Subject: Small belt slide, 800 a year

Hello,

We supply slide units to firms that build dispensing machines and light gantries. They bolt the unit into their frame and add their own motor and tool. We need a compact belt-driven linear slide module, sold without a motor. We expect to sell 800 a year.

It should travel 300 mm, lying level, with a tool of 6 kg centred on the carriage and close to it. It should reach 1 m/s loaded and push with 150 N at peak. Our customers fit a 57 mm stepper of 2 N m, and their controllers are set for 75 mm a turn. The motor stands beside the slide. Its coupling has a 12 mm bore and a set screw, and needs a 12 h7 shaft standing 28 mm out of the side. The motor bracket has to be screwed on close to that shaft.

The body must be 40 mm wide to match their frames. With everything counted, including the shaft, please stay within 580 mm long, 100 mm wide and 60 mm high, and under 2 kg. The unit is held down with M4 screws from beneath, wherever the frame happens to have holes. Tool plates come with four M5 holes, at 71 x 62 mm or 21 x 55 mm. Limit sensors are clamped to either side on M4 square nuts (DIN 562), anywhere along the travel.

Some customers home the axis by driving it gently against its end stop, so the motor's full push there must do no harm. The machines stand indoors in dry rooms and are oiled at service. A fitter must be able to take up belt slack and carriage play with hand tools, without taking the slide apart.

We are aiming at a cost of about 180 euros a unit at this volume. How and where it is made is up to you.

Regards

# The design

**What 150 N and 75 mm a turn ask for**

A lead of 75 mm means a pitch radius of 75 / 2π = 11.94 mm. The peak thrust needs 150 N × 11.94 mm = 1.8 N m. The 2 N m motor gives 168 N at stall, which leaves 18 N for friction. At 1 m/s the shaft turns at 1,000 / 75 × 60 = 800 rpm.

I set the belt to about 200 N, so each pulley shaft carries 2 × 200 = 400 N at rest. A belt end sees at most 200 + 168 = 368 N, and a pulley shaft at most about 368 + 200 = 570 N. The payload puts 60 / 4 = 15 N on each of four guide points. Tool height adds more: at full thrust, every 10 mm above the belt adds up to 150 × 10 / 47 / 2 = 16 N per roller at a wheelbase of 47 mm.

**Main choices within a 40 mm body**

| Question | Option | Verdict |
|---|---|---|
| Guide | Ground rail with ball carriage | A 12 mm rail in the middle pushes a 15 mm belt 13.5 mm aside, so 150 N yaws the carriage with 2 N m. Two rails need two parallel milled seats, against the cost aim |
| | Plain pads | Four pads preloaded at 100 N with friction of 0.2 use 80 N, half the thrust |
| | **Grooved rollers on two steel shafts** | Low friction, adjustable play, and the rail stays an extrusion |
| Belt | 3M, 25 teeth | Also 75 mm a turn, but the teeth are only about 1.2 mm deep and jump sooner when slack |
| | **5M, 15 teeth** | Teeth 2.06 mm deep |
| End block | One piece, bearings held by circlips | Groove and land take at least 2.8 mm a side; the pulley shrinks from 16 to 13.4 mm or less and the 15 mm belt no longer fits |
| | **Split through the pulley's axis** | Lips of 1.5 mm hold the bearings |
| Belt tension | Sliding idler block | A second kind of end block to make |
| | **Belt ends drawn inside the carriage** | Both blocks are alike and fixed |

**Belt and guide in one plane**

The guide shafts are 6 mm thick, 34 mm apart and 34.5 mm above the base. The upper run's pitch line is at 22.5 + 11.94 = 34.44 mm, so the belt's pull hardly pitches the carriage. The lower run returns through the rail's hollow, 1.3 mm above the wall of the bottom slot.

The rail's lips are rolled onto the shafts. They reach 1 mm past the shaft's centre and leave a mouth of 5.6 mm. The rollers press from outside and seat the shafts deeper.

**Getting 15 mm of belt between two bearings**

The 12 mm input shaft leads to 6001 bearings, 28 × 8 mm. Across the block, 40 − 2 × 1.5 (lips) − 2 × 8 (bearings) − 0.2 (float) − 2 × 2.35 (flanges) leaves 16.1 mm. The pulley takes 16 of that.

The metal between bore and tooth groove is 2.2 mm thick. A keyway for a 14 mm shaft is 2.3 mm deep and would break through, so the pulley is pressed onto a knurled barrel of 14.03 mm. At nominal sizes I estimate 35 MPa in the joint: 35 × 0.12 × π × 14² / 2 × 16 = 21 N m. At the loose end of H7 about 8 N m remains, against 2 N m.

Belt tension pulls the bearings into the housing and the housing against the rail, so the cap's screws see little of it. The price of the split is that each housing and cap are bored together and stay a pair.

**Carriage: play, slack and stops**

Two rollers sit on fixed axles and two on eccentric bushes with a throw of 0.6 mm, turned with a pin spanner.

Each belt end is gripped over six teeth, 368 / 6 = 61 N a tooth, between a toothed plate and an anchor. Two M3 screws draw the anchor toward a steel bar in the carriage, and two M4 screws in slots lock it. The belt pulls 10.6 mm below the deck on which the anchor slides: 368 × 10.6 = 3.9 N m of tipping. Two toes 8 mm ahead of the lock screws resist it. At 0.9 N m the screws pull about 1,100 N each, good for 2 × 1,100 × 8 = 18 N m.

The carriage's end walls meet two bumpers, about 40 mm² each. A stalled motor gives 168 / 80 = 2.1 MPa.

**What 800 a year allows**

Two extrusion dies and small bumper moulds pay off. A die-casting tool for the end blocks would be spread over only 1,600 housings a year, and the bearing seats would still need boring, so the blocks are milled from bar.

| Piece | Count | Material | Process |
|---|---|---|---|
| Rail | 1 | 6063-T6 | extruded, sawn, tapped, anodised |
| Guide shaft | 2 | hardened shaft steel | sawn from chromed shafting |
| Pulley housing, cap | 2 each | 6061-T6 | milled, bored in pairs, anodised |
| Drive shaft, idler shaft | 1 each | C45 | turned, knurled, ground, plated |
| Pulley | 2 | 6061-T6 | sawn from toothed bar, bored |
| Pulley flange | 4 | 6061-T6 | turned |
| Carriage | 1 | 6063-T6 | extruded, then milled, anodised |
| Tension bar | 2 | S235 | milled, blackened |
| Belt anchor, clamp plate | 2 each | 6061-T6 | milled |
| Fixed axle, eccentric axle | 2 each | 42CrMo4 | turned, plated |
| Eccentric bush | 2 | 11SMnPb30 | turned, plated |
| Roller spacer | 4 | 42CrMo4 | turned, ground to height |
| Bumper, left and right | 2 each | TPU | injection moulded |
| Nose label | 1 | PET | die cut |

Extrusion also shapes the details: M4 screw ports, T-slots and the carriage's tunnel come with the profile. Bought parts are the belt (1,005 mm, open), bearings, track rollers, dowels, slot nuts, washers and screws. There are no cables; sensors and motor bring their own.

**Assembly and service**

1. Roll the rail's lips onto the guide shafts, slide in the slot nuts and screw on the housings.
2. Press each pulley set together on the bench and lay it into its open housing.
3. Thread the belt, clamp its ends and close the caps.
4. Lower the carriage over the anchors and fit the lock screws snug. Fit the rollers from below, beside the shafts, then move them in.
5. Set the eccentrics, tighten the axles to 3.5 N m, draw the belt and lock it.

**Against the brief**

| Target | Verdict |
|---|---|
| 300 mm travel | Met: 420 − 2 × 8 − 98 = 306 mm |
| 75 mm a turn | Met: 15 × 5 mm |
| 6 kg, level | To be tested; 15 N per roller at rest, tall tools add to it |
| 150 N | To be tested; 168 N at stall leaves 18 N for friction, and the motor's torque drops with speed. The buyer has to give its torque curve and the speed at which the peak is needed |
| 1 m/s | To be tested with the customer's motor, whose torque drops at 800 rpm |
| 40 mm body | Met: rail and end blocks are 40 mm wide; only the carriage, 78 mm wide, and the input shaft reach out past their sides |
| 580 × 100 × 60 mm | Met: 523 × 87 × 53 mm |
| Under 2 kg | Estimated at 1.6 to 1.8 kg; to be weighed |
| Shaft and bracket | Met: 12 h7, 28 mm out, with a flat; three M4 holes around it. The shaft is 22.5 mm above the base, so a 57 mm motor reaches 6 mm below it and the frame must leave room there |
| M4 from beneath, tool plates, sensors | Met along the 420 mm of rail, but not under the end blocks, 51 mm at each end: ask the buyer whether any frame has its holes there; both M5 patterns and a slot in each side |
| Homing on the stop | Met for steady push: 2.1 MPa squeezes TPU of 90 Shore A, with a modulus of about 20 MPa, by a tenth, and such pads commonly take 15%; the knock is to be tested |
| Belt slack and play | Met with hand tools, but the tool plate comes off first, and the axles need a short-armed key in the 25 mm above the frame |
| 180 euros | Not costed; extrusions, equal end blocks and rollers serve it, but quotes must confirm it before release |

These weak spots remain:

- The bumpers don't survive a crash at full speed. Payload and carriage bring ½ × 6.4 × 1² = 3.2 J, or 800 N on average over 4 mm. Limit sensors must stop the axis first, but customers who home on the stop may fit none. This stays open until the buyer says whether every machine has them; if not, the ends need shock absorbers.
- Belt and guide shafts are uncovered and have no wipers, so the shafts need the oiling that the brief allows.
- There is no brake, so upright use needs one on the motor.

design.py (build123d, millimetres) builds the pieces and their assembly, and ends with product, the parts list, where each made piece names the folder of its shop programs. Its other words: bodies: what moves as one, the first standing still; joins: how the copies of a body hold; joints: a tree, each at 0 in the pose drawn; flexible: thin and springy; stops: copies that meet at the end of a range; couples: gears, screws, belts and cables; order: each copy with the way it comes from, and how far; show: about six seconds of the product at work; set: formed after fitting; in_place: wound, tied or threaded where it sits; carries: the load of its use; yearly: how many are made in a year; spec: the ratings, loads, sizes and flows of such a product; tools: tool points with their payload. Part 1 of 2:

FILE: design.py
"""Belt-driven linear slide module, 40 mm rail, 300 mm stroke, 75 mm a turn, sold without a motor."""

import math

from build123d import *


# Threads and clearance holes
PITCH = {2.5: 0.45, 3: 0.5, 4: 0.7, 5: 0.8}
CLEAR = {2.5: 2.7, 4: 4.3}  # ISO 273, fine series
ROOMY = {3: 3.6, 4: 4.5}  # ISO 273, coarse and medium: where an extruded face or port places the screw
DRILL_POINT = 140
LEAD_IN, MOUTH = 0.3, 0.4  # chamfers: where pieces go together, and at the eyes and the buyer's tapped holes

# Rail
RAIL_L, RAIL_W, RAIL_H = 420, 40, 38.5
RAIL_WALL, RAIL_EDGE = 1.8, 0.4
LEDGE_Z, LEDGE_COVE, LEDGE_BEVEL, NECK_W = 22.5, 1.2, 0.8, 33
CHANNEL_W, CHANNEL_BEVEL = 24, 1.2
CHANNEL_Z = 26  # floor of the belt's channel
GUIDE_D, GUIDE_Y, GUIDE_Z = 6, 17, 34.5
GUIDE_GRIP = 0.02  # the seat, once its lips are rolled shut, is this much under the shaft
LIP_GAPE, LIP_LIFT = 15, 0.45  # as extruded: the degrees by which each lip stands open, and what that lifts its back
LIP_Y, LIP_TIP = 18, 3.5  # where the seat's lips end, and their height above the shaft's centre there
SLOT_OPEN, SIDE_SLOT_Z = 5, 12
SLOT_LIP, SLOT_DEEP = 1.8, 6.3
BASE_SLOT_W = 11.5  # underneath: profile slot 5, whose drop-in nuts roll in anywhere along it
SIDE_SLOT_W = 8.4  # in the sides: for square nuts DIN 562 M4, 7 x 7 x 2.2, which go in by the housings' notches
PORT_D, PORT_SLIT, PORT_Y, PORT_Z = 3.3, 1.7, 5.5, 21  # screw ports at the core size of M4
PORT_TAP = 14
DOWEL_D, DOWEL_L, DOWEL_Y, DOWEL_Z = 3, 10, 14.5, 21
DOWEL_BORE, DOWEL_SLIP = 5.5, 3.1  # depth of the holes, and their size in the housing
NUT_X = (-180, -60, 60, 180)  # mounting nuts in the bottom slot

# End blocks: a housing and a cap, split through the pulley's axis
BLOCK_H, BLOCK_EDGE, CAP_L = 45, 1, 25
HOUSING_L = 26.25  # sets the pulleys a whole number of half teeth apart
AXIS_X, AXIS_Z = RAIL_L / 2 + HOUSING_L, BLOCK_H / 2
EAR_L, CROWN_L, CHIN_Z, NOSE_R = 6, 7, 8, 5
NOSE_Z = BLOCK_H - (CAP_L - CROWN_L)  # the nose slopes at 45 degrees
FLUTE_W, FLUTE_DEEP, FLUTE_PITCH = 4, 0.6, 7.2
BOLT_Y, BOLT_INSET = 16, 4
BOLT_Z = (BOLT_INSET, BLOCK_H - BOLT_INSET)
BOLT_TAP = 11
EYE_D, EYE_LIP = 20, 1.5
SEAT_Y = RAIL_W / 2 - EYE_LIP
CAVITY_D = 29
WAY_W, WAY_H, WAY_Z = 19, 7, 11.5  # the belt's two ways, above and below the axis
SINK_D, SINK_X = 8, 5  # counterbores of the inner screws
FACE_HOLE_X, FACE_HOLE_Z, NOSE_HOLE_X, FACE_TAP = 14.5, 13.5, 20, 7  # M4 for a motor bracket, from the axis
NOTCH_L, NOTCH_H = 6.5, 7.8  # at the end of each side slot: a square nut is tipped in here, and slides on into the slot
NOTCH_R = 1.6
CAP_DOWEL_Y = 9  # two dowels across the split, on a diagonal
CAP_DOWELS = [(s * CAP_DOWEL_Y, z) for s, z in zip((-1, 1), BOLT_Z)]
CAP_DOWEL_OUT, CAP_DOWEL_SLIP = 3.5, 3.02  # how far they stand out of the housing, and their reamed holes in the cap
DOWEL_DRILL, REAMER_ROOM = DOWEL_D - 0.2, 0.5
LABEL_W, LABEL_H, LABEL_T, LABEL_Z, LABEL_R = 32, 9, 0.2, 17.5, 1

# Bumpers, 90 Shore A, met by the carriage's end walls: they bear the full thrust and a knock at homing speed, not a crash at full speed
BUMPER_L, BUMPER_Y, BUMPER_R, BUMPER_EDGE = 8, 10.6, 3, 0.8
BUMPER_TAPER = ((0, 1), (BUMPER_L - 1, 0.96), (BUMPER_L - 0.3, 0.93), (BUMPER_L, 0.87))  # the section's scale along it: draft, then a rounded edge
BUMPER_GAP, BUMPER_FOOT = 0.3, 37
PEG_D, PEG_L, PEG_DRAFT = 4, 5, 0.05
PEG_RIBS, PEG_RIB_R, PEG_OVER_RIBS = 6, 0.6, 4.5  # crush ribs
PEG_Z = 41.5

# Belt and pulleys, HTD 5M
BELT_PITCH, BELT_W, BELT_BACK, BELT_LAND = 5, 15, 1.17, 0.57  # back and land, from the pitch line
TOOTH_W, TOOTH_H = 2.9, 2.06
TEETH, PULLEY_W, GROOVE_W, GROOVE_DEEP, GROOVE_TIP = 15, 16, 3.05, 2.16, 0.45
LEAD = TEETH * BELT_PITCH
PITCH_R = LEAD / (2 * math.pi)
PULLEY_R = PITCH_R - BELT_LAND
BELT_TOP, BELT_UNDER = AXIS_Z + PITCH_R + BELT_BACK, AXIS_Z + PULLEY_R
FLANGE_D, FLANGE_T, FLANGE_LAND, FLANGE_FLARE = 27, 1.4, 23, 0.5
FLANGE_HUB_D, FLANGE_HUB_W = 16.5, 2.35  # the hub faces the bearing's inner ring only
HUB_BORE = 14  # H7, in pulley and flanges

# Pulley shafts, in 6001-2RS bearings
SHAFT_D, SHAFT_OUT, SHAFT_EDGE = 12, 28, 0.5  # the journals are 12 k5
INPUT_D = 11.98  # 12 h7 once plated: the bearing and the buyer's coupling slide over it
FLAT_DEEP, FLAT_L, FLAT_ANGLE = 0.5, 25, 30
BEARING_D, BEARING_W, INNER_RING_D = 28, 8, 17.1
BEARING_Y = SEAT_Y - BEARING_W - 0.1  # the shaft's shoulders: the set floats 0.2 between the lips
BARREL_D, BARREL_LEAD = HUB_BORE + 0.03, (0.15, 0.6)  # between the shoulders, a press fit in pulley and flanges, and the taper at its ends
KNURL_Z = (1, 7)  # a fine straight knurl on the barrel, 0.05 proud, which cuts its own splines in the pulley
RELIEF_D, RELIEF_W = 11.6, 1  # for the grinding wheel, at each shoulder
PULLEY_SHIFT = BEARING_Y - FLANGE_HUB_W - PULLEY_W / 2  # pulley and flanges are pressed up to the first bearing, and leave 0.1 at the second

# Carriage
CAR_X, CAR_L, CAR_W, CAR_BOTTOM, CAR_TOP, CAR_R, CAR_EDGE = -5, 98, 78, 28, 53, 2, 1
FIELD_W, FIELD_DEEP, RIB_W, RIB_H, RIB_PITCH = 38, 1.2, 2.4, 0.5, 6
FIELD_Z = CAR_TOP - FIELD_DEEP
TUNNEL = ((22, 39.5), (8.3, 49))  # half width and ceiling, as extruded: over the rail, and over the tension screws
STEP_Z, DECK_Z = TUNNEL[0][1], 45  # the deck is the milled ceiling on which the anchors slide
GATE_W = 20.8  # the deck runs out through each end between the bumpers, which meet the wall on either side
BAY_W, BAY_R, END_WALL, END_WALL_R = 35, 3.2, 3, 2  # the room for the anchors' wings, behind those walls: the carriage is lowered over them
TOOL_HOLES, TOOL_TAP = ((71, 62), (21, 55)), 9  # M5
FLAG_X, FLAG_Z, FLAG_TAP = 41, (38, 45), 5  # M3
LOCK_X, LOCK_Y, LOCK_TRAVEL, LOCK_SINK, LOCK_Z = 38.5, 13.5, 4.5, 8, 47.7
BAR_X, BAR_W, BAR_R, BAR_HOLE_Y = 21, 9, 2.2, 13
BAR_SEAT, BAR_BOTTOM, BAR_PLAY, TONGUE_W = 47, 42.5, 0.1, 16

# Track rollers LFR50/5-6, their axles and eccentrics
ROLLER_D, ROLLER_W, ROLLER_HUB_D, ROLLER_HUB_W, ROLLER_REACH = 17, 7, 8.5, 8, 10.5
ROLLER_X, ROLLER_Y = 23.5, GUIDE_Y + ROLLER_REACH
ROLLER_POCKET, SPOT_D = 20, 14  # each roller comes up its pocket beside the guide shaft, and then moves in
SPACER_D, SPACER_T, SPACER_NOSE_D, SPACER_NOSE, SPACER_BORE = 12, 3.5, 8, 0.5, 5.1  # thick enough to bridge the eccentric's bore
AXLE_Z = GUIDE_Z - ROLLER_HUB_W / 2
SPOT_Z = AXLE_Z + ROLLER_HUB_W + SPACER_T
AXLE_D, AXLE_HEAD_D, AXLE_HEAD_H, AXLE_KEY, AXLE_SOCKET, AXLE_PILOT = 5, 8.4, 5, 4.05, 2.5, 3
AXLE_PLAY, AXLE_PLAIN, FIXED_AXLE_L, ECCENTRIC_AXLE_L = 0.02, 8.5, 22, 17.5
BUSH_HEAD_D, BUSH_HEAD_H, BUSH_SINK_D, BUSH_SINK_Z = 12.5, 2.5, 15, 50.3
BUSH_BORE, BUSH_D, BUSH_L, THROW, BUSH_TAP = 9, 8.96, 7.8, 0.6, 6.8  # it ends 0.5 short of the spacer, so both clamp the carriage
PIN_HOLE_D, PIN_HOLE_R, PIN_HOLE_DEEP = 2, 3, 1.2

# Belt anchors; their x runs outward from the lock screws
ANCHOR_X = (40.5, 38.5)  # as set, from the carriage's middle: drive end, idler end
ANCHOR_NOSE, ANCHOR_W, ANCHOR_TOP, NOSE_W, LUG_TOP = 11, 22.4, 42, 16, 37.8
WING_X, WING_W, WING_Z, WING_R, CREST_TOP = (-5.5, 4.5), 34.5, 39.3, 2.7, 48.6
TOE_X, TOE_W, COVE_R = 8, GATE_W - 0.4, 2.1  # two toes bear on the deck ahead of the lock screws, against the belt's tipping pull
TENSION_Y, TENSION_Z, RECESS_W, RECESS_R = 5, 45.8, 16.2, 3  # the screws' heads lie in a recess between the toes
CLAMP_TEETH, FIRST_TOOTH, PLATE_T, PLATE_GROOVE, PLATE_END = 6, -4.5, 6.5, 3, 3.5
PLATE_GROOVES = [FIRST_TOOTH - k * BELT_PITCH for k in range(CLAMP_TEETH)]
PLATE_FRONT, ANCHOR_TAIL = PLATE_GROOVES[0] + PLATE_END, PLATE_GROOVES[-1] - PLATE_END
CLAMP_X, CLAMP_Y = (PLATE_GROOVES[1], PLATE_GROOVES[-2]), 9  # the screws stand evenly about the gripped length
RACK_W, RACK_H, RACK_PLAY = 16, 2.3, 0.2  # the plate's toothed strip lies between the anchor's two skirts
SQUEEZE, STOP_H = 0.15, 2  # on the belt, once the skirts seat on the plate; the stops that take the plate's pull
PLATE_Z, LAND_Z, SOLE_Z = BELT_UNDER - PLATE_T, BELT_UNDER - RACK_H, BELT_TOP - SQUEEZE
BELT_END = PLATE_GROOVES[-1] - BELT_PITCH / 2
LOOP_L = 4 * AXIS_X + LEAD
BELT_L = LOOP_L - sum(ANCHOR_X) - 2 * BELT_END

STROKE = RAIL_L - 2 * BUMPER_L - CAR_L
SIDES = (-1, 1)
FROM_BASE = (Align.CENTER, Align.CENTER, Align.MIN)
FROM_TOP = (Align.CENTER, Align.CENTER, Align.MAX)


def tap_drill(d):
    return round(d - PITCH[d], 2)


def drill_depth(d, thread):
    """Full-diameter depth of the tap drill under a blind thread."""
    return round(thread + 1.7 * PITCH[d], 1)


def point(d):
    """Length of a drill's point."""
    return d / 2 / math.tan(math.radians(DRILL_POINT / 2))


def blind_hole(d, depth, drill=None, drilled=None, mouth=0):
    """A cutter for a hole from z = 0 down: d to depth, then what the smaller drill leaves, with its point."""
    drill, drilled = drill or d, drilled or depth
    steps = [(drill / 2, -depth), (drill / 2, -drilled)] if drill < d else []
    rim = [(d / 2, -mouth), (d / 2 + mouth, 0)] if mouth else [(d / 2, 0)]
    with BuildPart(mode=Mode.PRIVATE) as cutter:
        with BuildSketch(Plane.XZ) as half:
            Polygon((0, 0), (0, -drilled - point(drill)), *steps[::-1], (d / 2, -depth), *rim, align=None)
        revolve(half.sketch, Axis.Z)
    return cutter.part


def tapped_hole(d, thread, mouth=0):
    return blind_hole(d, thread, tap_drill(d), drill_depth(d, thread), mouth)


def dowel_hole(d, depth):
    return blind_hole(d, depth, DOWEL_DRILL, depth + REAMER_ROOM, LEAD_IN)


def facing(origin, normal):
    """A place whose z is the normal."""
    return Plane(origin, z_dir=normal).location


def both_halves(half):
    """The outline whose right half, from the middle round to the middle, is given."""
    return [*half, *((-y, z) for y, z in reversed(half))]


def rail_section(gaping=False):
    """The extrusion, with y to the right and z up. gaping: before its lips are rolled onto the guide shafts."""
    side, neck, channel, wall = RAIL_W / 2, NECK_W / 2, CHANNEL_W / 2, RAIL_WALL
    seat, tip = (GUIDE_D - GUIDE_GRIP) / 2, LIP_TIP + (LIP_LIFT if gaping else 0)
    back, box = side - SLOT_DEEP - wall, BASE_SLOT_W / 2 + wall
    with BuildSketch(mode=Mode.PRIVATE) as hollow:  # the belt returns through it
        Polygon(*both_halves([
            (box, SLOT_DEEP + wall), (box, wall), (back, wall), (back, SIDE_SLOT_Z + SIDE_SLOT_W / 2 + wall),
            (DOWEL_Y - DOWEL_D, CHANNEL_Z - wall)]), align=None)
        with Locations(*((s * PORT_Y, PORT_Z) for s in SIDES)):
            Circle(PORT_D / 2 + wall, mode=Mode.SUBTRACT)
            Rectangle(PORT_D + 2 * wall, CHANNEL_Z - PORT_Z, align=(Align.CENTER, Align.MIN), mode=Mode.SUBTRACT)
        fillet(hollow.vertices(), 0.8)
    with BuildSketch(mode=Mode.PRIVATE) as section:
        Polygon(*both_halves([
            (side, 0), (side, LEDGE_Z - LEDGE_BEVEL), (side - LEDGE_BEVEL, LEDGE_Z),
            (neck + LEDGE_COVE, LEDGE_Z), (neck, LEDGE_Z + LEDGE_COVE), (neck, GUIDE_Z - LIP_TIP - 1),
            (LIP_Y, GUIDE_Z - tip), (LIP_Y, GUIDE_Z + tip), (neck, RAIL_H), (channel + CHANNEL_BEVEL, RAIL_H),
            (channel, RAIL_H - CHANNEL_BEVEL), (channel, GUIDE_Z - GUIDE_D / 2), (neck - wall, GUIDE_Z - GUIDE_D), (neck - wall, CHANNEL_Z)]), align=None)
        for place, width in ((Location((0, 0)), BASE_SLOT_W), *((Location((s * side, SIDE_SLOT_Z), s * 90), SIDE_SLOT_W) for s in SIDES)):  # T-slots
            with Locations(place):
                Rectangle(SLOT_OPEN, SLOT_DEEP, align=(Align.CENTER, Align.MIN), mode=Mode.SUBTRACT)
                with Locations((0, SLOT_LIP)):
                    Rectangle(width, SLOT_DEEP - SLOT_LIP, align=(Align.CENTER, Align.MIN), mode=Mode.SUBTRACT)
        fillet([v for v in section.vertices() if abs(v.X) < LIP_Y - 0.1 or v.Y < GUIDE_Z - GUIDE_D], RAIL_EDGE)
        add(hollow.sketch, mode=Mode.SUBTRACT)
        with Locations(*(Location((s * GUIDE_Y, GUIDE_Z), 90 - 90 * s) for s in SIDES)):
            Circle(seat, mode=Mode.SUBTRACT)
            if gaping:
                root = Vector(0, seat).rotate(Axis.Z, LIP_GAPE)
                mouth = root + Vector(seat, 0).rotate(Axis.Z, LIP_GAPE)
                Polygon((root.X, -root.Y), (mouth.X, -mouth.Y), (mouth.X, mouth.Y), (root.X, root.Y), align=None, mode=Mode.SUBTRACT)
        ports = [Location((s * PORT_Y, PORT_Z), 180) for s in SIDES] + [Location((s * BOLT_Y, BOLT_INSET), s * 90) for s in SIDES]
        with Locations(*ports):  # screw ports, open to the hollow
            Circle(PORT_D / 2, mode=Mode.SUBTRACT)
            Rectangle(PORT_SLIT, BOLT_Y - back + 1, align=(Align.CENTER, Align.MIN), mode=Mode.SUBTRACT)
    return section.sketch


RAIL_PORTS = [(s * y, z) for y, z in ((PORT_Y, PORT_Z), (BOLT_Y, BOLT_INSET)) for s in SIDES]
DOWELS = [(s * DOWEL_Y, DOWEL_Z) for s in SIDES]


def make_rail(gaping=False):
    section, dowel = rail_section(gaping), blind_hole(DOWEL_D, DOWEL_BORE)
    with BuildPart() as rail:
        with BuildSketch(Plane.YZ):
            add(section)
        extrude(amount=RAIL_L / 2, both=True)
        for end in SIDES:
            with Locations(*(facing((end * RAIL_L / 2, y, z), (end, 0, 0)) for y, z in RAIL_PORTS)):
                Cylinder(4 / 2, PORT_TAP, align=FROM_TOP, mode=Mode.SUBTRACT)
            with Locations(*(facing((end * RAIL_L / 2, y, z), (end, 0, 0)) for y, z in DOWELS)):
                add(dowel, mode=Mode.SUBTRACT)
    return rail.part


GUIDE_L = RAIL_L - 0.4  # just short of the housings, which stop it creeping


def make_guide_shaft():
    with BuildPart() as shaft:
        Cylinder(GUIDE_D / 2, GUIDE_L)
        chamfer(shaft.edges().filter_by(GeomType.CIRCLE), SHAFT_EDGE)
    return shaft.part


def bearing_room():
    """What housing and cap enclose, about the y axis: the eyes, the pulley's cavity and two seats of 28 H7.
    The seats are bored in one pass with the two dowelled and screwed together, and these stay a pair."""
    with BuildPart(mode=Mode.PRIVATE) as room:
        for d, length in ((EYE_D, RAIL_W), (BEARING_D, 2 * SEAT_Y), (CAVITY_D, 2 * (SEAT_Y - BEARING_W))):
            Cylinder(d / 2, length, rotation=(90, 0, 0))
        with Locations(*(facing((0, s * RAIL_W / 2, 0), (0, s, 0)) for s in SIDES)):
            Cone(EYE_D / 2, EYE_D / 2 + MOUTH, MOUTH, align=FROM_TOP)
    return room.part


FLUTE_Y = (-FLUTE_PITCH, 0, FLUTE_PITCH)
HOUSING_FACE_HOLES = [(HOUSING_L - FACE_HOLE_X, AXIS_Z + s * FACE_HOLE_Z) for s in SIDES]


def make_housing():
    """x runs from the rail's end to the split."""
    room, face_hole, bolt_hole = bearing_room(), tapped_hole(4, FACE_TAP, MOUTH), tapped_hole(4, BOLT_TAP)
    dowel, cap_dowel, peg_hole = blind_hole(DOWEL_SLIP, DOWEL_BORE), dowel_hole(DOWEL_D, DOWEL_L - CAP_DOWEL_OUT), blind_hole(PEG_D, PEG_L + 1)
    with BuildPart() as housing:
        Box(HOUSING_L, RAIL_W, BLOCK_H, align=(Align.MIN, Align.CENTER, Align.MIN))
        chamfer(housing.edges().filter_by(Axis.X), BLOCK_EDGE)
        chamfer(housing.faces().sort_by(Axis.X)[-1].edges(), LEAD_IN)  # the seam
        with Locations(*((0, y, BLOCK_H) for y in FLUTE_Y)):
            Box(HOUSING_L, FLUTE_W, FLUTE_DEEP, align=(Align.MIN, Align.CENTER, Align.MAX), mode=Mode.SUBTRACT)
        with Locations((HOUSING_L, 0, AXIS_Z)):
            add(room, mode=Mode.SUBTRACT)
        with BuildSketch(Plane.YZ):
            with Locations(*((0, AXIS_Z + s * WAY_Z) for s in SIDES)):
                SlotOverall(WAY_W, WAY_H)
            with Locations(*RAIL_PORTS):
                Circle(ROOMY[4] / 2)
        extrude(amount=HOUSING_L, mode=Mode.SUBTRACT)
        with BuildSketch(Plane.YZ.offset(SINK_X)):
            with Locations(*RAIL_PORTS[:2]):
                Circle(SINK_D / 2)
        extrude(amount=HOUSING_L, mode=Mode.SUBTRACT)
        with Locations(*(facing((HOUSING_L, y, z), (1, 0, 0)) for y, z in CAP_DOWELS)):
            add(cap_dowel, mode=Mode.SUBTRACT)
        for s in SIDES:
            with BuildSketch(Plane.XZ.offset(-s * RAIL_W / 2)):
                with Locations((0, SIDE_SLOT_Z)):
                    RectangleRounded(2 * NOTCH_L, NOTCH_H, NOTCH_R)
            extrude(amount=s * SLOT_DEEP, mode=Mode.SUBTRACT)
            with Locations(*(facing((x, s * RAIL_W / 2, z), (0, s, 0)) for x, z in HOUSING_FACE_HOLES)):
                add(face_hole, mode=Mode.SUBTRACT)
            with Locations(facing((HOUSING_L, s * BOLT_Y, BOLT_Z[1]), (1, 0, 0))):
                add(bolt_hole, mode=Mode.SUBTRACT)
            with Locations(facing((0, s * DOWEL_Y, DOWEL_Z), (-1, 0, 0))):
                add(dowel, mode=Mode.SUBTRACT)
            with Locations(facing((0, s * BOLT_Y, PEG_Z), (-1, 0, 0))):
                add(peg_hole, mode=Mode.SUBTRACT)
    return housing.part


def cap_outline(inset=0):
    """The cap from the side; with an inset, the floor of its flutes."""
    slide = inset * math.tan(math.radians(22.5))
    with BuildSketch(mode=Mode.PRIVATE) as outline:
        Polygon((0, 0), (CAP_L - inset, 0), (CAP_L - inset, NOSE_Z - slide), (CROWN_L - slide, BLOCK_H - inset), (0, BLOCK_H - inset), align=None)
        fillet(outline.vertices().group_by(Axis.X)[-1].sort_by(Axis.Y)[-1], NOSE_R - inset)
    return outline.sketch


def make_cap():
    """x runs from the split to the nose."""
    outline, floor, room, face_hole = cap_outline(), cap_outline(FLUTE_DEEP), bearing_room(), tapped_hole(4, FACE_TAP, MOUTH)
    dowel = dowel_hole(CAP_DOWEL_SLIP, CAP_DOWEL_OUT + REAMER_ROOM)
    with BuildPart() as cap:
        with BuildSketch(Plane.XZ):
            add(outline)
        extrude(amount=RAIL_W / 2, both=True)
        with BuildSketch(Plane.YZ.offset(EAR_L)):  # the chin, and the corners where the upper screws' heads lie
            Rectangle(RAIL_W, CHIN_Z, align=(Align.CENTER, Align.MIN))
            with Locations(*((s * (BOLT_Y + BOLT_INSET), BLOCK_H) for s in SIDES)):
                RectangleRounded(4 * BOLT_INSET, 4 * BOLT_INSET, BOLT_INSET)
        extrude(amount=CAP_L, mode=Mode.SUBTRACT)
        chamfer([e for e in cap.edges().filter_by(Axis.X) if abs(e.center().Y) > BOLT_Y + 3 and abs(e.center().Z - AXIS_Z) > AXIS_Z - 0.1], BLOCK_EDGE)
        for y in FLUTE_Y:
            with BuildSketch(Plane.XZ.offset(y)):
                Rectangle(CAP_L + 1, BLOCK_H + 1, align=Align.MIN)
                add(floor, mode=Mode.SUBTRACT)
            extrude(amount=FLUTE_W / 2, both=True, mode=Mode.SUBTRACT)
        with Locations((0, 0, AXIS_Z)):
            add(room, mode=Mode.SUBTRACT)
        with BuildSketch(Plane.YZ):
            with Locations(*((s * BOLT_Y, z) for s in SIDES for z in BOLT_Z)):
                Circle(ROOMY[4] / 2)
        extrude(amount=EAR_L, mode=Mode.SUBTRACT)
        with Locations(*(facing((0, y, z), (-1, 0, 0)) for y, z in CAP_DOWELS)):
            add(dowel, mode=Mode.SUBTRACT)
        with Locations(*(facing((NOSE_HOLE_X, s * RAIL_W / 2, AXIS_Z), (0, s, 0)) for s in SIDES)):
            add(face_hole, mode=Mode.SUBTRACT)
    return cap.part


def make_label():
    with BuildPart() as label:
        with BuildSketch():
            RectangleRounded(LABEL_H, LABEL_W, LABEL_R)
        extrude(amount=LABEL_T)
    return label.part


def bumper_section(hand):
    """It saddles the rail's lip; x and y are the product's y and z, from the peg."""
    under = RAIL_H + BUMPER_GAP
    corners = [(BUMPER_Y, under), (NECK_W / 2 + BUMPER_GAP, under), (LIP_Y + BUMPER_GAP, GUIDE_Z + LIP_TIP + BUMPER_GAP),
               (LIP_Y + BUMPER_GAP, BUMPER_FOOT + BUMPER_GAP), (RAIL_W / 2, BUMPER_FOOT - BUMPER_GAP), (RAIL_W / 2, BLOCK_H), (BUMPER_Y, BLOCK_H)]
    with BuildSketch(mode=Mode.PRIVATE) as section:
        Polygon(*[(hand * (y - BOLT_Y), z - PEG_Z) for y, z in corners][::hand], align=None)
        fillet(section.vertices().group_by(Axis.Y)[-1].sort_by(Axis.X)[::hand][-1], BUMPER_R)
        fillet(section.vertices().group_by(Axis.X)[::hand][0], BUMPER_EDGE)
    return section.sketch


def make_bumper_right():
    """Its back lies on z = 0, the peg below."""
    section = bumper_section(1)
    with BuildPart(mode=Mode.PRIVATE) as rib:
        Cone(PEG_RIB_R - PEG_DRAFT, PEG_RIB_R, PEG_L - SHAFT_EDGE - LEAD_IN, align=FROM_TOP)
        chamfer(rib.faces().sort_by(Axis.Z)[0].edges(), LEAD_IN)
    with BuildPart() as bumper:
        loft([Pos(0, 0, z) * section.face().scale(f, about=(0, 0, 0)) for z, f in BUMPER_TAPER], ruled=True)
        Cone(PEG_D / 2 - PEG_DRAFT, PEG_D / 2, PEG_L, align=FROM_TOP)
        chamfer(bumper.faces().sort_by(Axis.Z)[0].edges(), SHAFT_EDGE)
        with PolarLocations(PEG_OVER_RIBS / 2 - PEG_RIB_R, PEG_RIBS):
            add(rib.part)
    return bumper.part


def make_bumper_left():
    right = make_bumper_right()
    with BuildPart() as bumper:
        add(right)
        mirror(about=Plane.YZ, mode=Mode.REPLACE)
    return bumper.part


def pulley_shaft(reach):
    """Along z, the barrel's middle at 0: a journal on either side of it, and beyond the upper one the input end, if it reaches so far."""
    (taper, taper_l), journal, barrel = BARREL_LEAD, SHAFT_D / 2, BARREL_D / 2
    half = [(barrel, BEARING_Y - taper_l), (barrel - taper, BEARING_Y), (RELIEF_D / 2, BEARING_Y),
            (RELIEF_D / 2, BEARING_Y + RELIEF_W), (journal, BEARING_Y + RELIEF_W), (journal, SEAT_Y)]
    end = [(INPUT_D / 2, SEAT_Y), (INPUT_D / 2, reach)] if reach > SEAT_Y else []
    with BuildPart(mode=Mode.PRIVATE) as shaft:
        with BuildSketch(Plane.XZ) as outline:
            Polygon((0, -SEAT_Y), *((r, -z) for r, z in half[::-1]), *half, *end, (0, reach), align=None)
        revolve(outline.sketch, Axis.Z)
        chamfer([shaft.faces().sort_by(Axis.Z)[k].edge() for k in (0, -1)], SHAFT_EDGE)
    return shaft.part


def make_idler_shaft():
    return pulley_shaft(SEAT_Y)


DRIVE_REACH = RAIL_W / 2 + SHAFT_OUT


def make_drive_shaft():
    blank = pulley_shaft(DRIVE_REACH)
    with BuildPart() as shaft:
        add(blank)
        with Locations((SHAFT_D / 2 - FLAT_DEEP, 0, DRIVE_REACH)):  # for a coupling's set screw
            Box(SHAFT_D, SHAFT_D, FLAT_L, align=(Align.MIN, Align.CENTER, Align.MAX), mode=Mode.SUBTRACT)
    return shaft.part


def pulley_section():
    """HTD 5M toothed bar, with a tooth on +x."""
    with BuildSketch(mode=Mode.PRIVATE) as section:
        Circle(PULLEY_R)
        with PolarLocations(PULLEY_R, TEETH, start_angle=180 / TEETH):
            SlotOverall(2 * GROOVE_DEEP, GROOVE_W, mode=Mode.SUBTRACT)
        fillet([v for v in section.vertices() if math.hypot(v.X, v.Y) > PULLEY_R - 0.01 and abs(v.Y) > 0.01], GROOVE_TIP)
    return section.sketch


def make_pulley():
    section = pulley_section()
    with BuildPart() as pulley:
        extrude(section, PULLEY_W / 2, both=True)
        Hole(HUB_BORE / 2)
        chamfer([e for e in pulley.edges().filter_by(GeomType.CIRCLE) if abs(e.radius - HUB_BORE / 2) < 0.01], LEAD_IN)
    return pulley.part


def make_flange():
    """The face on z = 0 lies against the pulley, and flares to lead the belt in; the bearing shuts its hub in."""
    with BuildPart() as flange:
        with BuildSketch(Plane.XZ):
            Polygon((HUB_BORE / 2, LEAD_IN), (HUB_BORE / 2 + LEAD_IN, 0), (FLANGE_LAND / 2, 0), (FLANGE_D / 2, FLANGE_FLARE),
                    (FLANGE_D / 2, FLANGE_T), (FLANGE_HUB_D / 2, FLANGE_T), (FLANGE_HUB_D / 2, FLANGE_HUB_W), (HUB_BORE / 2, FLANGE_HUB_W), align=None)
        revolve(axis=Axis.Z)
    return flange.part


def carriage_section():
    """The extrusion, with y to the right and z up."""
    side = CAR_W / 2
    (y0, z0), (y1, z1) = TUNNEL
    with BuildSketch(mode=Mode.PRIVATE) as section:
        Polygon(*both_halves([
            (y1, z1), (y1, z0), (y0, z0), (y0, CAR_BOTTOM), (side, CAR_BOTTOM), (side, CAR_TOP - CAR_EDGE),
            (side - CAR_EDGE, CAR_TOP), (FIELD_W / 2, CAR_TOP), (FIELD_W / 2 - FIELD_DEEP, FIELD_Z)]), align=None)
        fillet([v for v in section.vertices() if abs(v.X) < side - 2 * CAR_EDGE and v.Y < FIELD_Z - 1], 0.2)
        with Locations((0, FIELD_Z)):
            with GridLocations(RIB_PITCH, 0, 3, 1):
                Rectangle(RIB_W, 2 * RIB_H)
    return section.sketch


TOOL_POINTS = [(a * x / 2, b * y / 2) for x, y in TOOL_HOLES for a in SIDES for b in SIDES]
LOCK_POINTS = [(a * LOCK_X, b * LOCK_Y) for a in SIDES for b in SIDES]
BAR_POINTS = [(a * BAR_X, b * BAR_HOLE_Y) for a in SIDES for b in SIDES]
FLAG_POINTS = [(a * FLAG_X, z) for a in SIDES for z in FLAG_Z]
FIXED_POINTS = [(a * ROLLER_X, -ROLLER_Y) for a in SIDES]
BUSH_POINTS = [(a * ROLLER_X, ROLLER_Y) for a in SIDES]
ROLLER_POINTS = FIXED_POINTS + [(a * (ROLLER_X + THROW), ROLLER_Y) for a in SIDES]


def make_carriage():
    section, tool_hole, flag_hole = carriage_section(), tapped_hole(5, TOOL_TAP, MOUTH), tapped_hole(3, FLAG_TAP)
    with BuildPart() as carriage:
        with BuildSketch(Plane.XY.offset(CAR_BOTTOM)):
            RectangleRounded(CAR_L, CAR_W, CAR_R)
        extrude(amount=CAR_TOP - CAR_BOTTOM)
        chamfer(carriage.faces().sort_by(Axis.Z)[-1].edges(), CAR_EDGE)
        with BuildSketch(Plane.YZ.offset(-CAR_L / 2)):
            add(section)
        extrude(amount=CAR_L, mode=Mode.INTERSECT)
        for d, z in ((ROLLER_POCKET, STEP_Z), (SPOT_D, SPOT_Z)):  # roller pockets, from below
            with Locations(*((x, y, CAR_BOTTOM) for x, y in FIXED_POINTS + BUSH_POINTS)):
                Cylinder(d / 2, z - CAR_BOTTOM, align=FROM_BASE, mode=Mode.SUBTRACT)
        with BuildSketch(Plane.XY.offset(STEP_Z)) as bay:  # the anchors' bay and its two gates, from below
            RectangleRounded(CAR_L - 2 * END_WALL, BAY_W, BAY_R)
            Rectangle(CAR_L, GATE_W)
            fillet([v for v in bay.vertices() if abs(v.X) < CAR_L / 2 - 1 and abs(v.Y) < GATE_W / 2 + 1], END_WALL_R)
        extrude(amount=DECK_Z - STEP_Z, mode=Mode.SUBTRACT)
        with Locations(Plane.XY.offset(CAR_TOP)):
            with Locations(*FIXED_POINTS):
                Hole(AXLE_D / 2)
            with Locations(*BUSH_POINTS):
                CounterBoreHole(BUSH_BORE / 2, BUSH_SINK_D / 2, CAR_TOP - BUSH_SINK_Z)
            with Locations(*BAR_POINTS):
                Hole(CLEAR[4] / 2)
            with Locations(*TOOL_POINTS):
                add(tool_hole, mode=Mode.SUBTRACT)
        for width, z in ((LOCK_SINK, LOCK_Z), (CLEAR[4], STEP_Z)):  # slots of the lock screws
            with BuildSketch(Plane.XY.offset(z)):
                with Locations(*LOCK_POINTS):
                    SlotCenterToCenter(LOCK_TRAVEL, width)
            extrude(amount=CAR_TOP - z, mode=Mode.SUBTRACT)
        with BuildSketch(Plane.XY.offset(BAR_SEAT)):  # pockets of the tension bars
            with GridLocations(2 * BAR_X, 0, 2, 1):
                RectangleRounded(BAR_W, FIELD_W, BAR_R)
        extrude(amount=CAR_TOP - BAR_SEAT, mode=Mode.SUBTRACT)
        with Locations(*(facing((x, -CAR_W / 2, z), (0, -1, 0)) for x, z in FLAG_POINTS)):
            add(flag_hole, mode=Mode.SUBTRACT)
    return carriage.part


def make_tension_bar():
    with BuildPart() as bar:
        with BuildSketch(Plane.XY.offset(BAR_BOTTOM)):
            RectangleRounded(BAR_W - BAR_PLAY, FIELD_W - BAR_PLAY, BAR_R)
        extrude(amount=CAR_TOP - BAR_BOTTOM)
        chamfer(bar.faces().sort_by(Axis.Z)[-1].edges(), LEAD_IN)
        with Locations(*((0, s * (TONGUE_W + FIELD_W) / 2, BAR_SEAT) for s in SIDES)):  # the shoulders
            Box(BAR_W, FIELD_W, BAR_SEAT - BAR_BOTTOM, align=FROM_TOP, mode=Mode.SUBTRACT)
        with Locations(*((0, s * BAR_HOLE_Y, CAR_TOP) for s in SIDES)):
            Hole(4 / 2)
        with Locations(*(facing((BAR_W / 2, s * TENSION_Y, TENSION_Z), (1, 0, 0)) for s in SIDES)):
            Hole(3 / 2)
    return bar.part


CLAMP_POINTS = [(x, s * CLAMP_Y) for x in CLAMP_X for s in SIDES]
HEAD_PLAN = [  # x, y and radius of the corners of nose, toe and wing, on the +y side
    (ANCHOR_NOSE, NOSE_W / 2, 0), (TOE_X, NOSE_W / 2, COVE_R), (TOE_X, TOE_W / 2, 0), (WING_X[1], TOE_W / 2, COVE_R),
    (WING_X[1], WING_W / 2, WING_R), (WING_X[0], WING_W / 2, WING_R)]


def make_anchor():
    length, onward = ANCHOR_NOSE - ANCHOR_TAIL, (Align.MIN, Align.CENTER, Align.MIN)
    with BuildPart() as anchor:
        with BuildSketch(Plane.XY.offset(LUG_TOP)) as plan:
            Polygon(*((x, y) for x, y, r in HEAD_PLAN), *((x, -y) for x, y, r in HEAD_PLAN[::-1]), align=None)
            for x, y, r in HEAD_PLAN:
                if r:
                    fillet([v for v in plan.vertices() if math.dist((v.X, abs(v.Y)), (x, y)) < 0.01], r)
        extrude(amount=DECK_Z - LUG_TOP)
        with Locations(*((0, s * (ANCHOR_W + WING_W) / 2, WING_Z) for s in SIDES)):  # the wings clear the rail
            Box(length, WING_W, WING_Z - LUG_TOP, align=FROM_TOP, mode=Mode.SUBTRACT)
        with Locations((TOE_X, 0, ANCHOR_TOP)):  # the nose is lower than the toes
            Box(length, WING_W, DECK_Z - ANCHOR_TOP, align=onward, mode=Mode.SUBTRACT)
        with Locations((WING_X[0], 0, DECK_Z)):  # the crest, on which the tension screws pull
            Box(WING_X[1] - WING_X[0], NOSE_W, CREST_TOP - DECK_Z, align=onward)
        with BuildSketch(Plane.YZ.offset(WING_X[1])):
            with Locations((0, CREST_TOP)):
                RectangleRounded(RECESS_W, 2 * (CREST_TOP - ANCHOR_TOP), RECESS_R)
        extrude(amount=TOE_X - WING_X[1], mode=Mode.SUBTRACT)
        with Locations((ANCHOR_TAIL, 0, SOLE_Z)):  # the sole presses on the belt's back
            Box(length, ANCHOR_W, LUG_TOP - SOLE_Z, align=onward)
        chamfer(anchor.edges().filter_by(Axis.Y).group_by(Axis.Z)[0].sort_by(Axis.X)[-1], SHAFT_EDGE)  # where the belt enters
        with Locations((ANCHOR_TAIL, 0, LAND_Z)):  # the skirts seat on the plate
            Box(WING_X[1] - ANCHOR_TAIL, ANCHOR_W, SOLE_Z - LAND_Z, align=onward)
        with Locations((PLATE_FRONT, 0, LAND_Z - STOP_H)):  # the stops stand ahead of it
            Box(WING_X[1] - PLATE_FRONT, ANCHOR_W, STOP_H, align=onward)
        with Locations((ANCHOR_TAIL, 0, LAND_Z - STOP_H)):  # and the belt runs between them
            Box(length, RACK_W + RACK_PLAY, SOLE_Z - LAND_Z + STOP_H, align=onward, mode=Mode.SUBTRACT)
        with Locations(*((0, s * LOCK_Y, DECK_Z) for s in SIDES)):
            Hole(4 / 2)
        with Locations(*(facing((WING_X[1], s * TENSION_Y, TENSION_Z), (1, 0, 0)) for s in SIDES)):
            Hole(ROOMY[3] / 2)
        with Locations(*((x, y, LUG_TOP) for x, y in CLAMP_POINTS)):
            Hole(CLEAR[2.5] / 2)
    return anchor.part


def make_clamp_plate():
    with BuildPart() as plate:
        with Locations((ANCHOR_TAIL, 0, PLATE_Z)):
            for width, top in ((ANCHOR_W, LAND_Z), (RACK_W, BELT_UNDER)):
                Box(PLATE_FRONT - ANCHOR_TAIL, width, top - PLATE_Z, align=(Align.MIN, Align.CENTER, Align.MIN))
        with BuildSketch(Plane.XZ):  # HTD 5M grooves
            with Locations(*((x, BELT_UNDER) for x in PLATE_GROOVES)):
                SlotOverall(2 * GROOVE_DEEP, PLATE_GROOVE, rotation=90)
        extrude(amount=RACK_W / 2, both=True, mode=Mode.SUBTRACT)
        with Locations(*((x, y, BELT_UNDER) for x, y in CLAMP_POINTS)):
            Hole(2.5 / 2)
    return plate.part


def axle(length):
    """The head bears on z = 0; a plain shank carries the roller, and the rest is M5."""
    pilot = blind_hole(AXLE_KEY, AXLE_PILOT)
    with BuildPart(mode=Mode.PRIVATE) as pin:
        Cylinder(AXLE_HEAD_D / 2, AXLE_HEAD_H, align=FROM_TOP)
        Cylinder((AXLE_D - AXLE_PLAY) / 2, length, align=FROM_BASE)
        chamfer([pin.faces().sort_by(Axis.Z)[k].edge() for k in (0, -1)], SHAFT_EDGE)
        with Locations(facing((0, 0, -AXLE_HEAD_H), (0, 0, -1))):
            add(pilot, mode=Mode.SUBTRACT)
        with BuildSketch(Plane.XY.offset(-AXLE_HEAD_H)):
            RegularPolygon(AXLE_KEY / 2, 6, major_radius=False)
        extrude(amount=AXLE_SOCKET, mode=Mode.SUBTRACT)
    return pin.part


def make_fixed_axle():
    return axle(FIXED_AXLE_L)


def make_eccentric_axle():
    return axle(ECCENTRIC_AXLE_L)


def make_eccentric_bush():
    """The head bears on z = 0; the thread lies off centre, toward +x."""
    thread, pin_hole = tapped_hole(5, BUSH_TAP), blind_hole(PIN_HOLE_D, PIN_HOLE_DEEP)
    with BuildPart() as bush:
        Cylinder(BUSH_HEAD_D / 2, BUSH_HEAD_H, align=FROM_BASE)
        Cylinder(BUSH_D / 2, BUSH_L, align=FROM_TOP)
        chamfer([bush.faces().sort_by(Axis.Z)[k].edge() for k in (0, -1)], LEAD_IN)
        with Locations(facing((THROW, 0, -BUSH_L), (0, 0, -1))):
            add(thread, mode=Mode.SUBTRACT)
        with Locations((0, 0, BUSH_HEAD_H)):
            with PolarLocations(PIN_HOLE_R, 4, start_angle=45):  # for a pin spanner
                add(pin_hole, mode=Mode.SUBTRACT)
    return bush.part


def make_spacer():
    """Its nose, on z = 0, bears on the roller's inner ring only."""
    with BuildPart() as spacer:
        Cylinder(SPACER_NOSE_D / 2, SPACER_NOSE, align=FROM_BASE)
        with Locations((0, 0, SPACER_T)):
            Cylinder(SPACER_D / 2, SPACER_T - SPACER_NOSE, align=FROM_TOP)
        with Locations(facing((0, 0, 0), (0, 0, -1))):
            CounterSinkHole(SPACER_BORE / 2, SPACER_BORE / 2 + LEAD_IN, counter_sink_angle=90)
    return spacer.part


# Bought parts


def belt_place(s):
    """The place on the pitch line, s along the loop from the top of the drive pulley; its y points outward."""
    s %= LOOP_L
    half, s = divmod(s, LOOP_L / 2)
    wrap = max(s - 2 * AXIS_X, 0)
    return Rot(Z=180 * half) * Pos(s - wrap - AXIS_X, 0) * Rot(Z=-math.degrees(wrap / PITCH_R)) * Pos(0, PITCH_R)


FIRST_S = AXIS_X + CAR_X + ANCHOR_X[1] + FIRST_TOOTH  # a tooth that lies in the idler end's clamp plate


def make_belt():
    """Drawn in place round both pulleys, flat in its own xy plane."""
    # The belt is open, BELT_L long; the gap between its ends travels with the carriage and is drawn filled
    with BuildPart() as belt:
        with BuildSketch():
            SlotCenterToCenter(2 * AXIS_X, 2 * (PITCH_R + BELT_BACK))
            SlotCenterToCenter(2 * AXIS_X, 2 * PULLEY_R, mode=Mode.SUBTRACT)
            with Locations(*(belt_place(FIRST_S + k * BELT_PITCH) * Pos(0, BELT_BACK - 0.2) for k in range(round(LOOP_L / BELT_PITCH)))):
                SlotOverall(BELT_BACK - 0.2 + BELT_LAND + TOOTH_H, TOOTH_W, rotation=90, align=(Align.MAX, Align.CENTER))
        extrude(amount=BELT_W / 2, both=True)
    return belt.part


def pulley_turn(end):
    """Degrees about -y, from +x, at which a pulley's first tooth stands when its grooves take the belt's teeth."""
    tooth = 90 - 360 * (FIRST_S - (1 + end) * AXIS_X + BELT_PITCH / 2) / LEAD
    step = 360 / TEETH
    return tooth + step * round((90 + FLAT_ANGLE - tooth) / step)


def ring(inner, outer, width, edge=LEAD_IN):
    with BuildPart(mode=Mode.PRIVATE) as part:
        Cylinder(outer / 2, width, align=FROM_BASE)
        Cylinder(inner / 2, width, align=FROM_BASE, mode=Mode.SUBTRACT)
        chamfer(part.edges().filter_by(GeomType.CIRCLE), edge)
    return part.part


def make_bearing_inner():
    return ring(SHAFT_D, INNER_RING_D, BEARING_W, 0.2)


def make_bearing_outer():
    """With its two rubber seals, which lie back from the faces."""
    blank = ring(INNER_RING_D + 0.2, BEARING_D, BEARING_W)
    with BuildPart() as outer:
        add(blank)
        with Locations((0, 0, 0), (0, 0, BEARING_W)):
            Cylinder(BEARING_D / 2 - 2, 0.6, mode=Mode.SUBTRACT)
    return outer.part


def make_roller_inner():
    return ring(AXLE_D, ROLLER_HUB_D, ROLLER_HUB_W, 0.2)


def make_roller_outer():
    blank = ring(ROLLER_HUB_D + 0.2, ROLLER_D, ROLLER_W)
    with BuildPart() as outer:
        with Locations((0, 0, -ROLLER_W / 2)):
            add(blank)
        Torus(ROLLER_REACH + 0.05, GUIDE_D / 2 + 0.05, mode=Mode.SUBTRACT)
    return outer.part


CAP_HEADS = {2.5: (4.5, 2), 3: (5.5, 2.5), 4: (7, 3)}  # ISO 4762: head and key


def make_cap_screw(d, length):
    head, key = CAP_HEADS[d]
    with BuildPart() as screw:
        Cylinder(head / 2, d, align=FROM_BASE)
        Cylinder(d / 2, length, align=FROM_TOP)
        chamfer([screw.faces().sort_by(Axis.Z)[k].edge() for k in (0, -1)], 0.1 * d)
        with BuildSketch(Plane.XY.offset(d)):
            RegularPolygon(key / 2, 6, major_radius=False)
        extrude(amount=-0.55 * d, mode=Mode.SUBTRACT)
    return screw.part


def make_button_screw():
    """ISO 7380 M4 x 6."""
    with BuildPart() as screw:
        with BuildSketch(Plane.XZ):
            with BuildLine():
                Polyline((1.6, 2.2), (0, 2.2), (0, -6), (1.55, -6), (2, -5.5), (2, 0), (3.8, 0), (3.8, 0.35))
                RadiusArc((3.8, 0.35), (1.6, 2.2), -4.4)
            make_face()
        revolve(axis=Axis.Z)
        with BuildSketch(Plane.XY.offset(2.2)):
            RegularPolygon(2.5 / 2, 6, major_radius=False)
        extrude(amount=-1.3, mode=Mode.SUBTRACT)
    return screw.part


WASHER_T = 1.2


def make_lock_washer():
    """DIN 7980 M4, pressed flat."""
    with BuildPart() as washer:
        Cylinder(7 / 2, WASHER_T, align=FROM_BASE)
        Hole(4.1 / 2)
        with Locations(Location((7 / 2, 0, WASHER_T / 2), (30, 0, 0))):
            Box(7 / 2, 0.25, 4 * WASHER_T, mode=Mode.SUBTRACT)
    return washer.part


def make_dowel():
    with BuildPart() as dowel:
        Cylinder(DOWEL_D / 2, DOWEL_L, align=FROM_BASE)
        chamfer(dowel.edges().filter_by(GeomType.CIRCLE), LEAD_IN)
    return dowel.part


def make_slot_nut():
    """Slot 5, M4; its shoulders lie on z = 0, and its sprung ball is drawn as the slot's floor pushes it in."""
    with BuildPart() as nut:
        with BuildSketch(Plane.YZ.offset(-4)):
            Polygon(*both_halves([(2.7, -3.7), (4, -2.4), (4, 0), (2.4, 0), (2.4, 0.8)]), align=None)
        extrude(amount=11.5)
        with Locations((5.9, 0, SLOT_LIP - SLOT_DEEP + 1)):
            Sphere(1)
        Hole(4 / 2)
    return nut.part


def thread(d, start, way, length, male=False):
    return {"male": male, "d": d, "pitch": PITCH[d], "from": list(start), "to": [a + length * b for a, b in zip(start, way)]}

if __name__ == "__main__":
    rail, guide_shaft, housing, cap, label = make_rail(), make_guide_shaft(), make_housing(), make_cap(), make_label()
    bumper_left, bumper_right, drive_shaft, idler_shaft = make_bumper_left(), make_bumper_right(), make_drive_shaft(), make_idler_shaft()
    pulley, flange, carriage, tension_bar = make_pulley(), make_flange(), make_carriage(), make_tension_bar()
    anchor, clamp_plate, bush, spacer = make_anchor(), make_clamp_plate(), make_eccentric_bush(), make_spacer()
    fixed_axle, eccentric_axle, belt = make_fixed_axle(), make_eccentric_axle(), make_belt()
    bearing_inner, bearing_outer, roller_inner, roller_outer = make_bearing_inner(), make_bearing_outer(), make_roller_inner(), make_roller_outer()
    short_screw, long_screw, lock_screw = make_cap_screw(4, 16), make_cap_screw(4, 45), make_cap_screw(4, 8)
    tension_screw, clamp_screw, bar_screw = make_cap_screw(3, 25), make_cap_screw(2.5, 10), make_button_screw()
    washer, dowel, slot_nut = make_lock_washer(), make_dowel(), make_slot_nut()

    outward, down, flip = Rot(Y=90), Rot(X=180), {-1: Rot(Z=180), 1: Location()}
    ends = [flip[e] * Pos(RAIL_L / 2, 0, 0) for e in SIDES]  # drive end, idler end; x points away from the rail
    shafts = [Pos(e * AXIS_X, 0, AXIS_Z) * Rot(X=90) * Rot(Z=pulley_turn(e)) for e in SIDES]  # z points to the input's side
    pulleys = [shaft * Pos(0, 0, PULLEY_SHIFT) for shaft in shafts]
    shaft_sides, pulley_sides = ([place * turn for place in places for turn in (down, Location())] for places in (shafts, pulleys))
    car = Pos(CAR_X, 0, 0)
    anchors = [car * flip[e] * Pos(x, 0, 0) for e, x in zip(SIDES, ANCHOR_X)]
    bolts = [[end * Pos(HOUSING_L + EAR_L, s * BOLT_Y, z) * outward for end in ends for s in SIDES] for z in BOLT_Z]
    inward = Plane(origin=(0, 0, 0), x_dir=(0, -1, 0), z_dir=(-1, 0, 0)).location

    assembly = Compound(children=[
        Location() * rail,  # Rail-1
        *[Pos(0, s * GUIDE_Y, GUIDE_Z) * outward * guide_shaft for s in SIDES],  # Guide shaft
        *[Pos(x, 0, SLOT_LIP) * down * slot_nut for x in NUT_X],  # Slot nut
        *[end * Pos(-DOWEL_L / 2, y, z) * outward * dowel for end in ends for y, z in DOWELS],  # Dowel
        *[end * housing for end in ends],  # Pulley housing
        *[end * Pos(SINK_X, y, z) * outward * short_screw for end in ends for y, z in RAIL_PORTS[:2]],  # Housing screw
        *[end * Pos(HOUSING_L + CAP_DOWEL_OUT - DOWEL_L, y, z) * outward * dowel for end in ends for y, z in CAP_DOWELS],  # Cap dowel
        *[end * Pos(HOUSING_L, 0, 0) * cap for end in ends],  # Housing cap
        *[bolt * washer for bolt in bolts[0] + bolts[1]],  # Lock washer
        *[bolt * Pos(0, 0, WASHER_T) * long_screw for bolt in bolts[0]],  # Lower cap screw
        *[bolt * Pos(0, 0, WASHER_T) * short_screw for bolt in bolts[1]],  # Upper cap screw
        *[end * Pos(0, BOLT_Y, PEG_Z) * inward * bumper_left for end in ends],  # Left bumper
        *[end * Pos(0, -BOLT_Y, PEG_Z) * inward * bumper_right for end in ends],  # Right bumper
        ends[0] * Pos(HOUSING_L + CAP_L, 0, LABEL_Z) * outward * label,  # Nose label-1
        shafts[0] * drive_shaft,  # Drive shaft-1
        shafts[1] * idler_shaft,  # Idler shaft-1
        *[place * pulley for place in pulleys],  # Pulley
        *[side * Pos(0, 0, PULLEY_W / 2) * flange for side in pulley_sides],  # Pulley flange
        *[side * Pos(0, 0, BEARING_Y) * bearing_inner for side in shaft_sides],  # Bearing inner ring
        *[side * Pos(0, 0, BEARING_Y) * bearing_outer for side in shaft_sides],  # Bearing outer ring
        Pos(0, 0, AXIS_Z) * Rot(X=90) * belt,  # Belt-1
        car * carriage,  # Carriage-1
        *[car * Pos(e * BAR_X, 0, 0) * tension_bar for e in SIDES],  # Tension bar
        *[car * Pos(x, y, DECK_Z) * down * bar_screw for x, y in BAR_POINTS],  # Bar screw
        *[car * Pos(x, y, BUSH_SINK_Z) * flip[e] * bush for e, (x, y) in zip(SIDES, BUSH_POINTS)],  # Eccentric bush
        *[car * Pos(x, y, SPOT_Z - SPACER_T) * spacer for x, y in ROLLER_POINTS],  # Roller spacer
        *[car * Pos(x, y, AXLE_Z) * roller_inner for x, y in ROLLER_POINTS],  # Roller inner ring
        *[car * Pos(x, y, GUIDE_Z) * roller_outer for x, y in ROLLER_POINTS],  # Roller
        *[car * Pos(x, y, AXLE_Z) * fixed_axle for x, y in ROLLER_POINTS[:2]],  # Fixed axle
        *[car * Pos(x, y, AXLE_Z) * eccentric_axle for x, y in ROLLER_POINTS[2:]],  # Eccentric axle
        *[place * anchor for place in anchors],  # Belt anchor
        *[place * clamp_plate for place in anchors],  # Clamp plate
        *[place * Pos(x, y, LUG_TOP) * clamp_screw for place in anchors for x, y in CLAMP_POINTS],  # Clamp screw
        *[place * Pos(WING_X[1], s * TENSION_Y, TENSION_Z) * outward * tension_screw for place in anchors for s in SIDES],  # Tension screw
        *[place * Pos(0, s * LOCK_Y, LOCK_Z) * lock_screw for place in anchors for s in SIDES],  # Lock screw
    ])


def copies(name, *numbers):
    return [f"{name}-{n}" for n in numbers]


def put(names, way, travel):
    return {"put": names, "from": list(way), "travel": travel}


FOUR, UP, DOWN, NEAR, FAR = (1, 2, 3, 4), (0, 0, 1), (0, 0, -1), (0, -1, 0), (0, 1, 0)
PAIR = {1: (1, 2), 2: (3, 4)}  # the copies at the drive end and at the idler end
OUT = {1: (-1, 0, 0), 2: (1, 0, 0)}
SHAFT = {1: "Drive shaft-1", 2: "Idler shaft-1"}
AXLE = dict(zip(FOUR, copies("Fixed axle", 1, 2) + copies("Eccentric axle", 1, 2)))
TRAVEL = (-STROKE / 2 - CAR_X, STROKE / 2 - CAR_X)


def bearing(k):
    return copies("Bearing inner ring", k) + copies("Bearing outer ring", k)


def pulley_set(n):
    """Each bearing is pressed up to its shoulder. The pulley is centred by the barrel's plain half before it meets the knurl."""
    far, near = PAIR[n]
    steps = [{"put": [SHAFT[n]]}, put(copies("Pulley flange", near), NEAR, 45), put(bearing(near), NEAR, 45),
             put(copies("Pulley", n), FAR, 30), put(copies("Pulley flange", far), FAR, 15), put(bearing(far), FAR, 15)]
    return [{"group": f"pulley set {n}", "steps": steps}, put([f"@pulley set {n}"], OUT[n], 30)]


def roller_set(n):
    """The roller comes up beside its guide shaft, and then moves in onto it."""
    aside = math.copysign(ROLLER_D / 2 + GUIDE_D / 2 - ROLLER_REACH + 0.15, ROLLER_POINTS[n - 1][1])
    return [put(copies("Roller spacer", n), DOWN, 20),
            {"put": copies("Roller inner ring", n) + copies("Roller", n), "path": [[0, aside, 0], [0, 0, -20]]},
            put([AXLE[n]], DOWN, 30)]


def turning(n):
    return [SHAFT[n], *copies("Pulley", n), *(c for name in ("Pulley flange", "Bearing inner ring") for c in copies(name, *PAIR[n]))]


BLACK, ORANGE = "#1c1c1e anodised aluminium", "#ff7a30 plastic"
TRACK_ROLLER = "track roller bearing LFR50/5-6, 5 x 17 x 8, grooved for a 6 mm shaft"

product = {
    "name": "Belt-driven linear slide module, 40 mm rail, 300 mm stroke",
    "yearly": 800,
    "pieces": {
        "Rail": {"folder": "rail", "material": "aluminium 6063-T6", "finish": "#d2c6bb anodised aluminium", "set": True},
        "Guide shaft": {"folder": "guide_shaft", "material": "hardened shaft steel", "finish": "chrome"},
        "Pulley housing": {"folder": "housing", "material": "aluminium 6061-T6", "finish": BLACK},
        "Housing cap": {"folder": "cap", "material": "aluminium 6061-T6", "finish": BLACK},
        "Left bumper": {"folder": "bumper_left", "material": "TPU", "finish": ORANGE},
        "Right bumper": {"folder": "bumper_right", "material": "TPU", "finish": ORANGE},
        "Nose label": {"folder": "label", "material": "PET", "finish": "#d8402c plastic"},
        "Drive shaft": {"folder": "drive_shaft", "material": "steel C45", "finish": "nickel"},
        "Idler shaft": {"folder": "idler_shaft", "material": "steel C45", "finish": "nickel"},
        "Pulley": {"folder": "pulley", "material": "aluminium 6061-T6", "finish": "aluminium"},
        "Pulley flange": {"folder": "flange", "material": "aluminium 6061-T6", "finish": "aluminium"},
        "Carriage": {"folder": "carriage", "material": "aluminium 6063-T6", "finish": BLACK,
                     "threads": [thread(5, (x, y, CAR_TOP), DOWN, CAR_TOP - SPOT_Z) for x, y in FIXED_POINTS]},
        "Tension bar": {"folder": "tension_bar", "material": "mild steel S235", "finish": "#1c1c1e blackened steel"},
        "Belt anchor": {"folder": "anchor", "material": "aluminium 6061-T6", "finish": "aluminium"},
        "Clamp plate": {"folder": "clamp_plate", "material": "aluminium 6061-T6", "finish": "aluminium"},
        "Eccentric bush": {"folder": "eccentric_bush", "material": "free-cutting steel 11SMnPb30", "finish": "nickel",
                           "threads": [thread(5, (THROW, 0, -BUSH_L), UP, BUSH_TAP)]},
        "Fixed axle": {"folder": "fixed_axle", "material": "alloy steel 42CrMo4", "finish": "nickel",
                       "threads": [thread(5, (0, 0, FIXED_AXLE_L), DOWN, FIXED_AXLE_L - AXLE_PLAIN, True)]},
        "Eccentric axle": {"folder": "eccentric_axle", "material": "alloy steel 42CrMo4", "finish": "nickel",
                           "threads": [thread(5, (0, 0, ECCENTRIC_AXLE_L), DOWN, ECCENTRIC_AXLE_L - AXLE_PLAIN, True)]},
        "Roller spacer": {"folder": "spacer", "material": "alloy steel 42CrMo4", "finish": "nickel"},
        "Belt": {"bought": f"timing belt HTD 5M, polyurethane with steel cords, {BELT_W} wide, open, {BELT_L:g} long",
                 "material": "rubber", "finish": "black rubber", "grams": 50, "flexible": True},
        "Bearing inner ring": {"bought": "BEARING 6001"},
        "Bearing outer ring": {"bought": "BEARING 6001", "finish": "black rubber"},
        "Roller inner ring": {"bought": TRACK_ROLLER, "material": "bearing steel 100Cr6", "finish": "bright steel", "grams": 2},
        "Roller": {"bought": TRACK_ROLLER, "material": "bearing steel 100Cr6", "finish": "bright steel", "grams": 7},
        "Lock washer": {"bought": "spring lock washer M4, DIN 7980, square section, 4.1 x 7 x 1.2", "material": "zinc steel", "finish": "zinc steel", "grams": 0.19},
        "Slot nut": {"bought": "T-slot nut for profile, slot 5, M4, drop-in with ball, steel", "material": "mild steel", "finish": "zinc steel", "grams": 2.4,
                     "threads": [thread(4, (0, 0, 0.8), DOWN, 4.5)]},
        "Dowel": {"bought": "ISO2338 3x10"},
        "Cap dowel": {"bought": "ISO2338 3x10"},
        "Housing screw": {"bought": "ISO4762 M4x16", "finish": "stainless steel"},
        "Upper cap screw": {"bought": "ISO4762 M4x16", "finish": "stainless steel"},
        "Lower cap screw": {"bought": "ISO4762 M4x45", "finish": "stainless steel"},
        "Lock screw": {"bought": "ISO4762 M4x8", "finish": "stainless steel"},
        "Tension screw": {"bought": "ISO4762 M3x25", "finish": "stainless steel"},
        "Clamp screw": {"bought": "ISO4762 M2.5x10", "finish": "stainless steel"},
        "Bar screw": {"bought": "ISO7380 M4x6", "finish": "blackened steel"},
    },
    "bodies": {
        "frame": ["Rail-1"],
        "input shaft": turning(1),
        "idler shaft": turning(2),
        "carriage": ["Carriage-1", *copies("Clamp screw", *range(1, 9)),
                     *(c for name in ("Tension bar", "Eccentric bush", "Fixed axle", "Eccentric axle", "Belt anchor", "Clamp plate") for c in copies(name, 1, 2)),
                     *(c for name in ("Bar screw", "Roller spacer", "Roller inner ring", "Tension screw", "Lock screw") for c in copies(name, *FOUR))],
        **{f"roller {n}": copies("Roller", n) for n in FOUR},
    },
    "joins": [
        *([c, "Rail-1", "crimp"] for c in copies("Guide shaft", 1, 2)),
        *([c, "Rail-1", "press"] for c in copies("Dowel", *FOUR)),  # m6 in H7 is a tap fit, and the housing shuts them in
        # The slot nuts are shut in between the housings; the friction of each one's sprung ball keeps its place, and is listed as no join
        *([f"{hand} bumper-{n}", f"Pulley housing-{n}", "press"] for hand in ("Left", "Right") for n in (1, 2)),
        *([c, f"Pulley housing-{n}", "press"] for n in (1, 2) for c in copies("Cap dowel", *PAIR[n])),
        *([c, SHAFT[n], "press"] for n in (1, 2) for c in turning(n)[1:]),
        ["Nose label-1", "Housing cap-1", "glue"],
        # Axles and all screws without a lock washer are set with medium threadlocker, which is listed as no join
    ],
    "joints": [
        {"name": "travel", "type": "slide", "on": "frame", "moves": "carriage", "at": [CAR_X, 0, GUIDE_Z], "axis": [1, 0, 0], "range": list(TRAVEL)},
        {"name": "input", "type": "hinge", "on": "frame", "moves": "input shaft", "at": [-AXIS_X, 0, AXIS_Z], "axis": [0, 1, 0],
         "range": [360 * end / LEAD for end in TRAVEL]},
        {"name": "idler", "type": "hinge", "on": "frame", "moves": "idler shaft", "at": [AXIS_X, 0, AXIS_Z], "axis": [0, 1, 0]},
        *({"name": f"roller {n}", "type": "hinge", "on": "carriage", "moves": f"roller {n}", "at": [CAR_X + x, y, GUIDE_Z], "axis": [0, 0, 1]}
          for n, (x, y) in zip(FOUR, ROLLER_POINTS)),
    ],
    "stops": [  # left and right bumper meet the carriage together; one of each pair is named
        {"joint": "travel", "at": TRAVEL[0], "between": ["Carriage-1", "Left bumper-1"]},
        {"joint": "travel", "at": TRAVEL[1], "between": ["Carriage-1", "Left bumper-2"]},
    ],
    "couples": [
        # One way the pulley draws the near plate, the other way the far one, through the belt's lower run.
        *({"follows": "travel", "drive": "input", "ratio": LEAD / 360, "between": [plate, "Pulley-1"], "belt": "Belt-1"} for plate in copies("Clamp plate", 1, 2)),
        {"follows": "idler", "drive": "input", "ratio": 1, "between": ["Pulley-2", "Pulley-1"], "belt": "Belt-1"},
        # The eccentrics press the rollers onto the shafts; they are drawn just touching
        *({"follows": f"roller {n}", "drive": "travel", "between": [f"Roller-{n}", f"Guide shaft-{(n + 1) // 2}"], "friction": True} for n in FOUR),
    ],
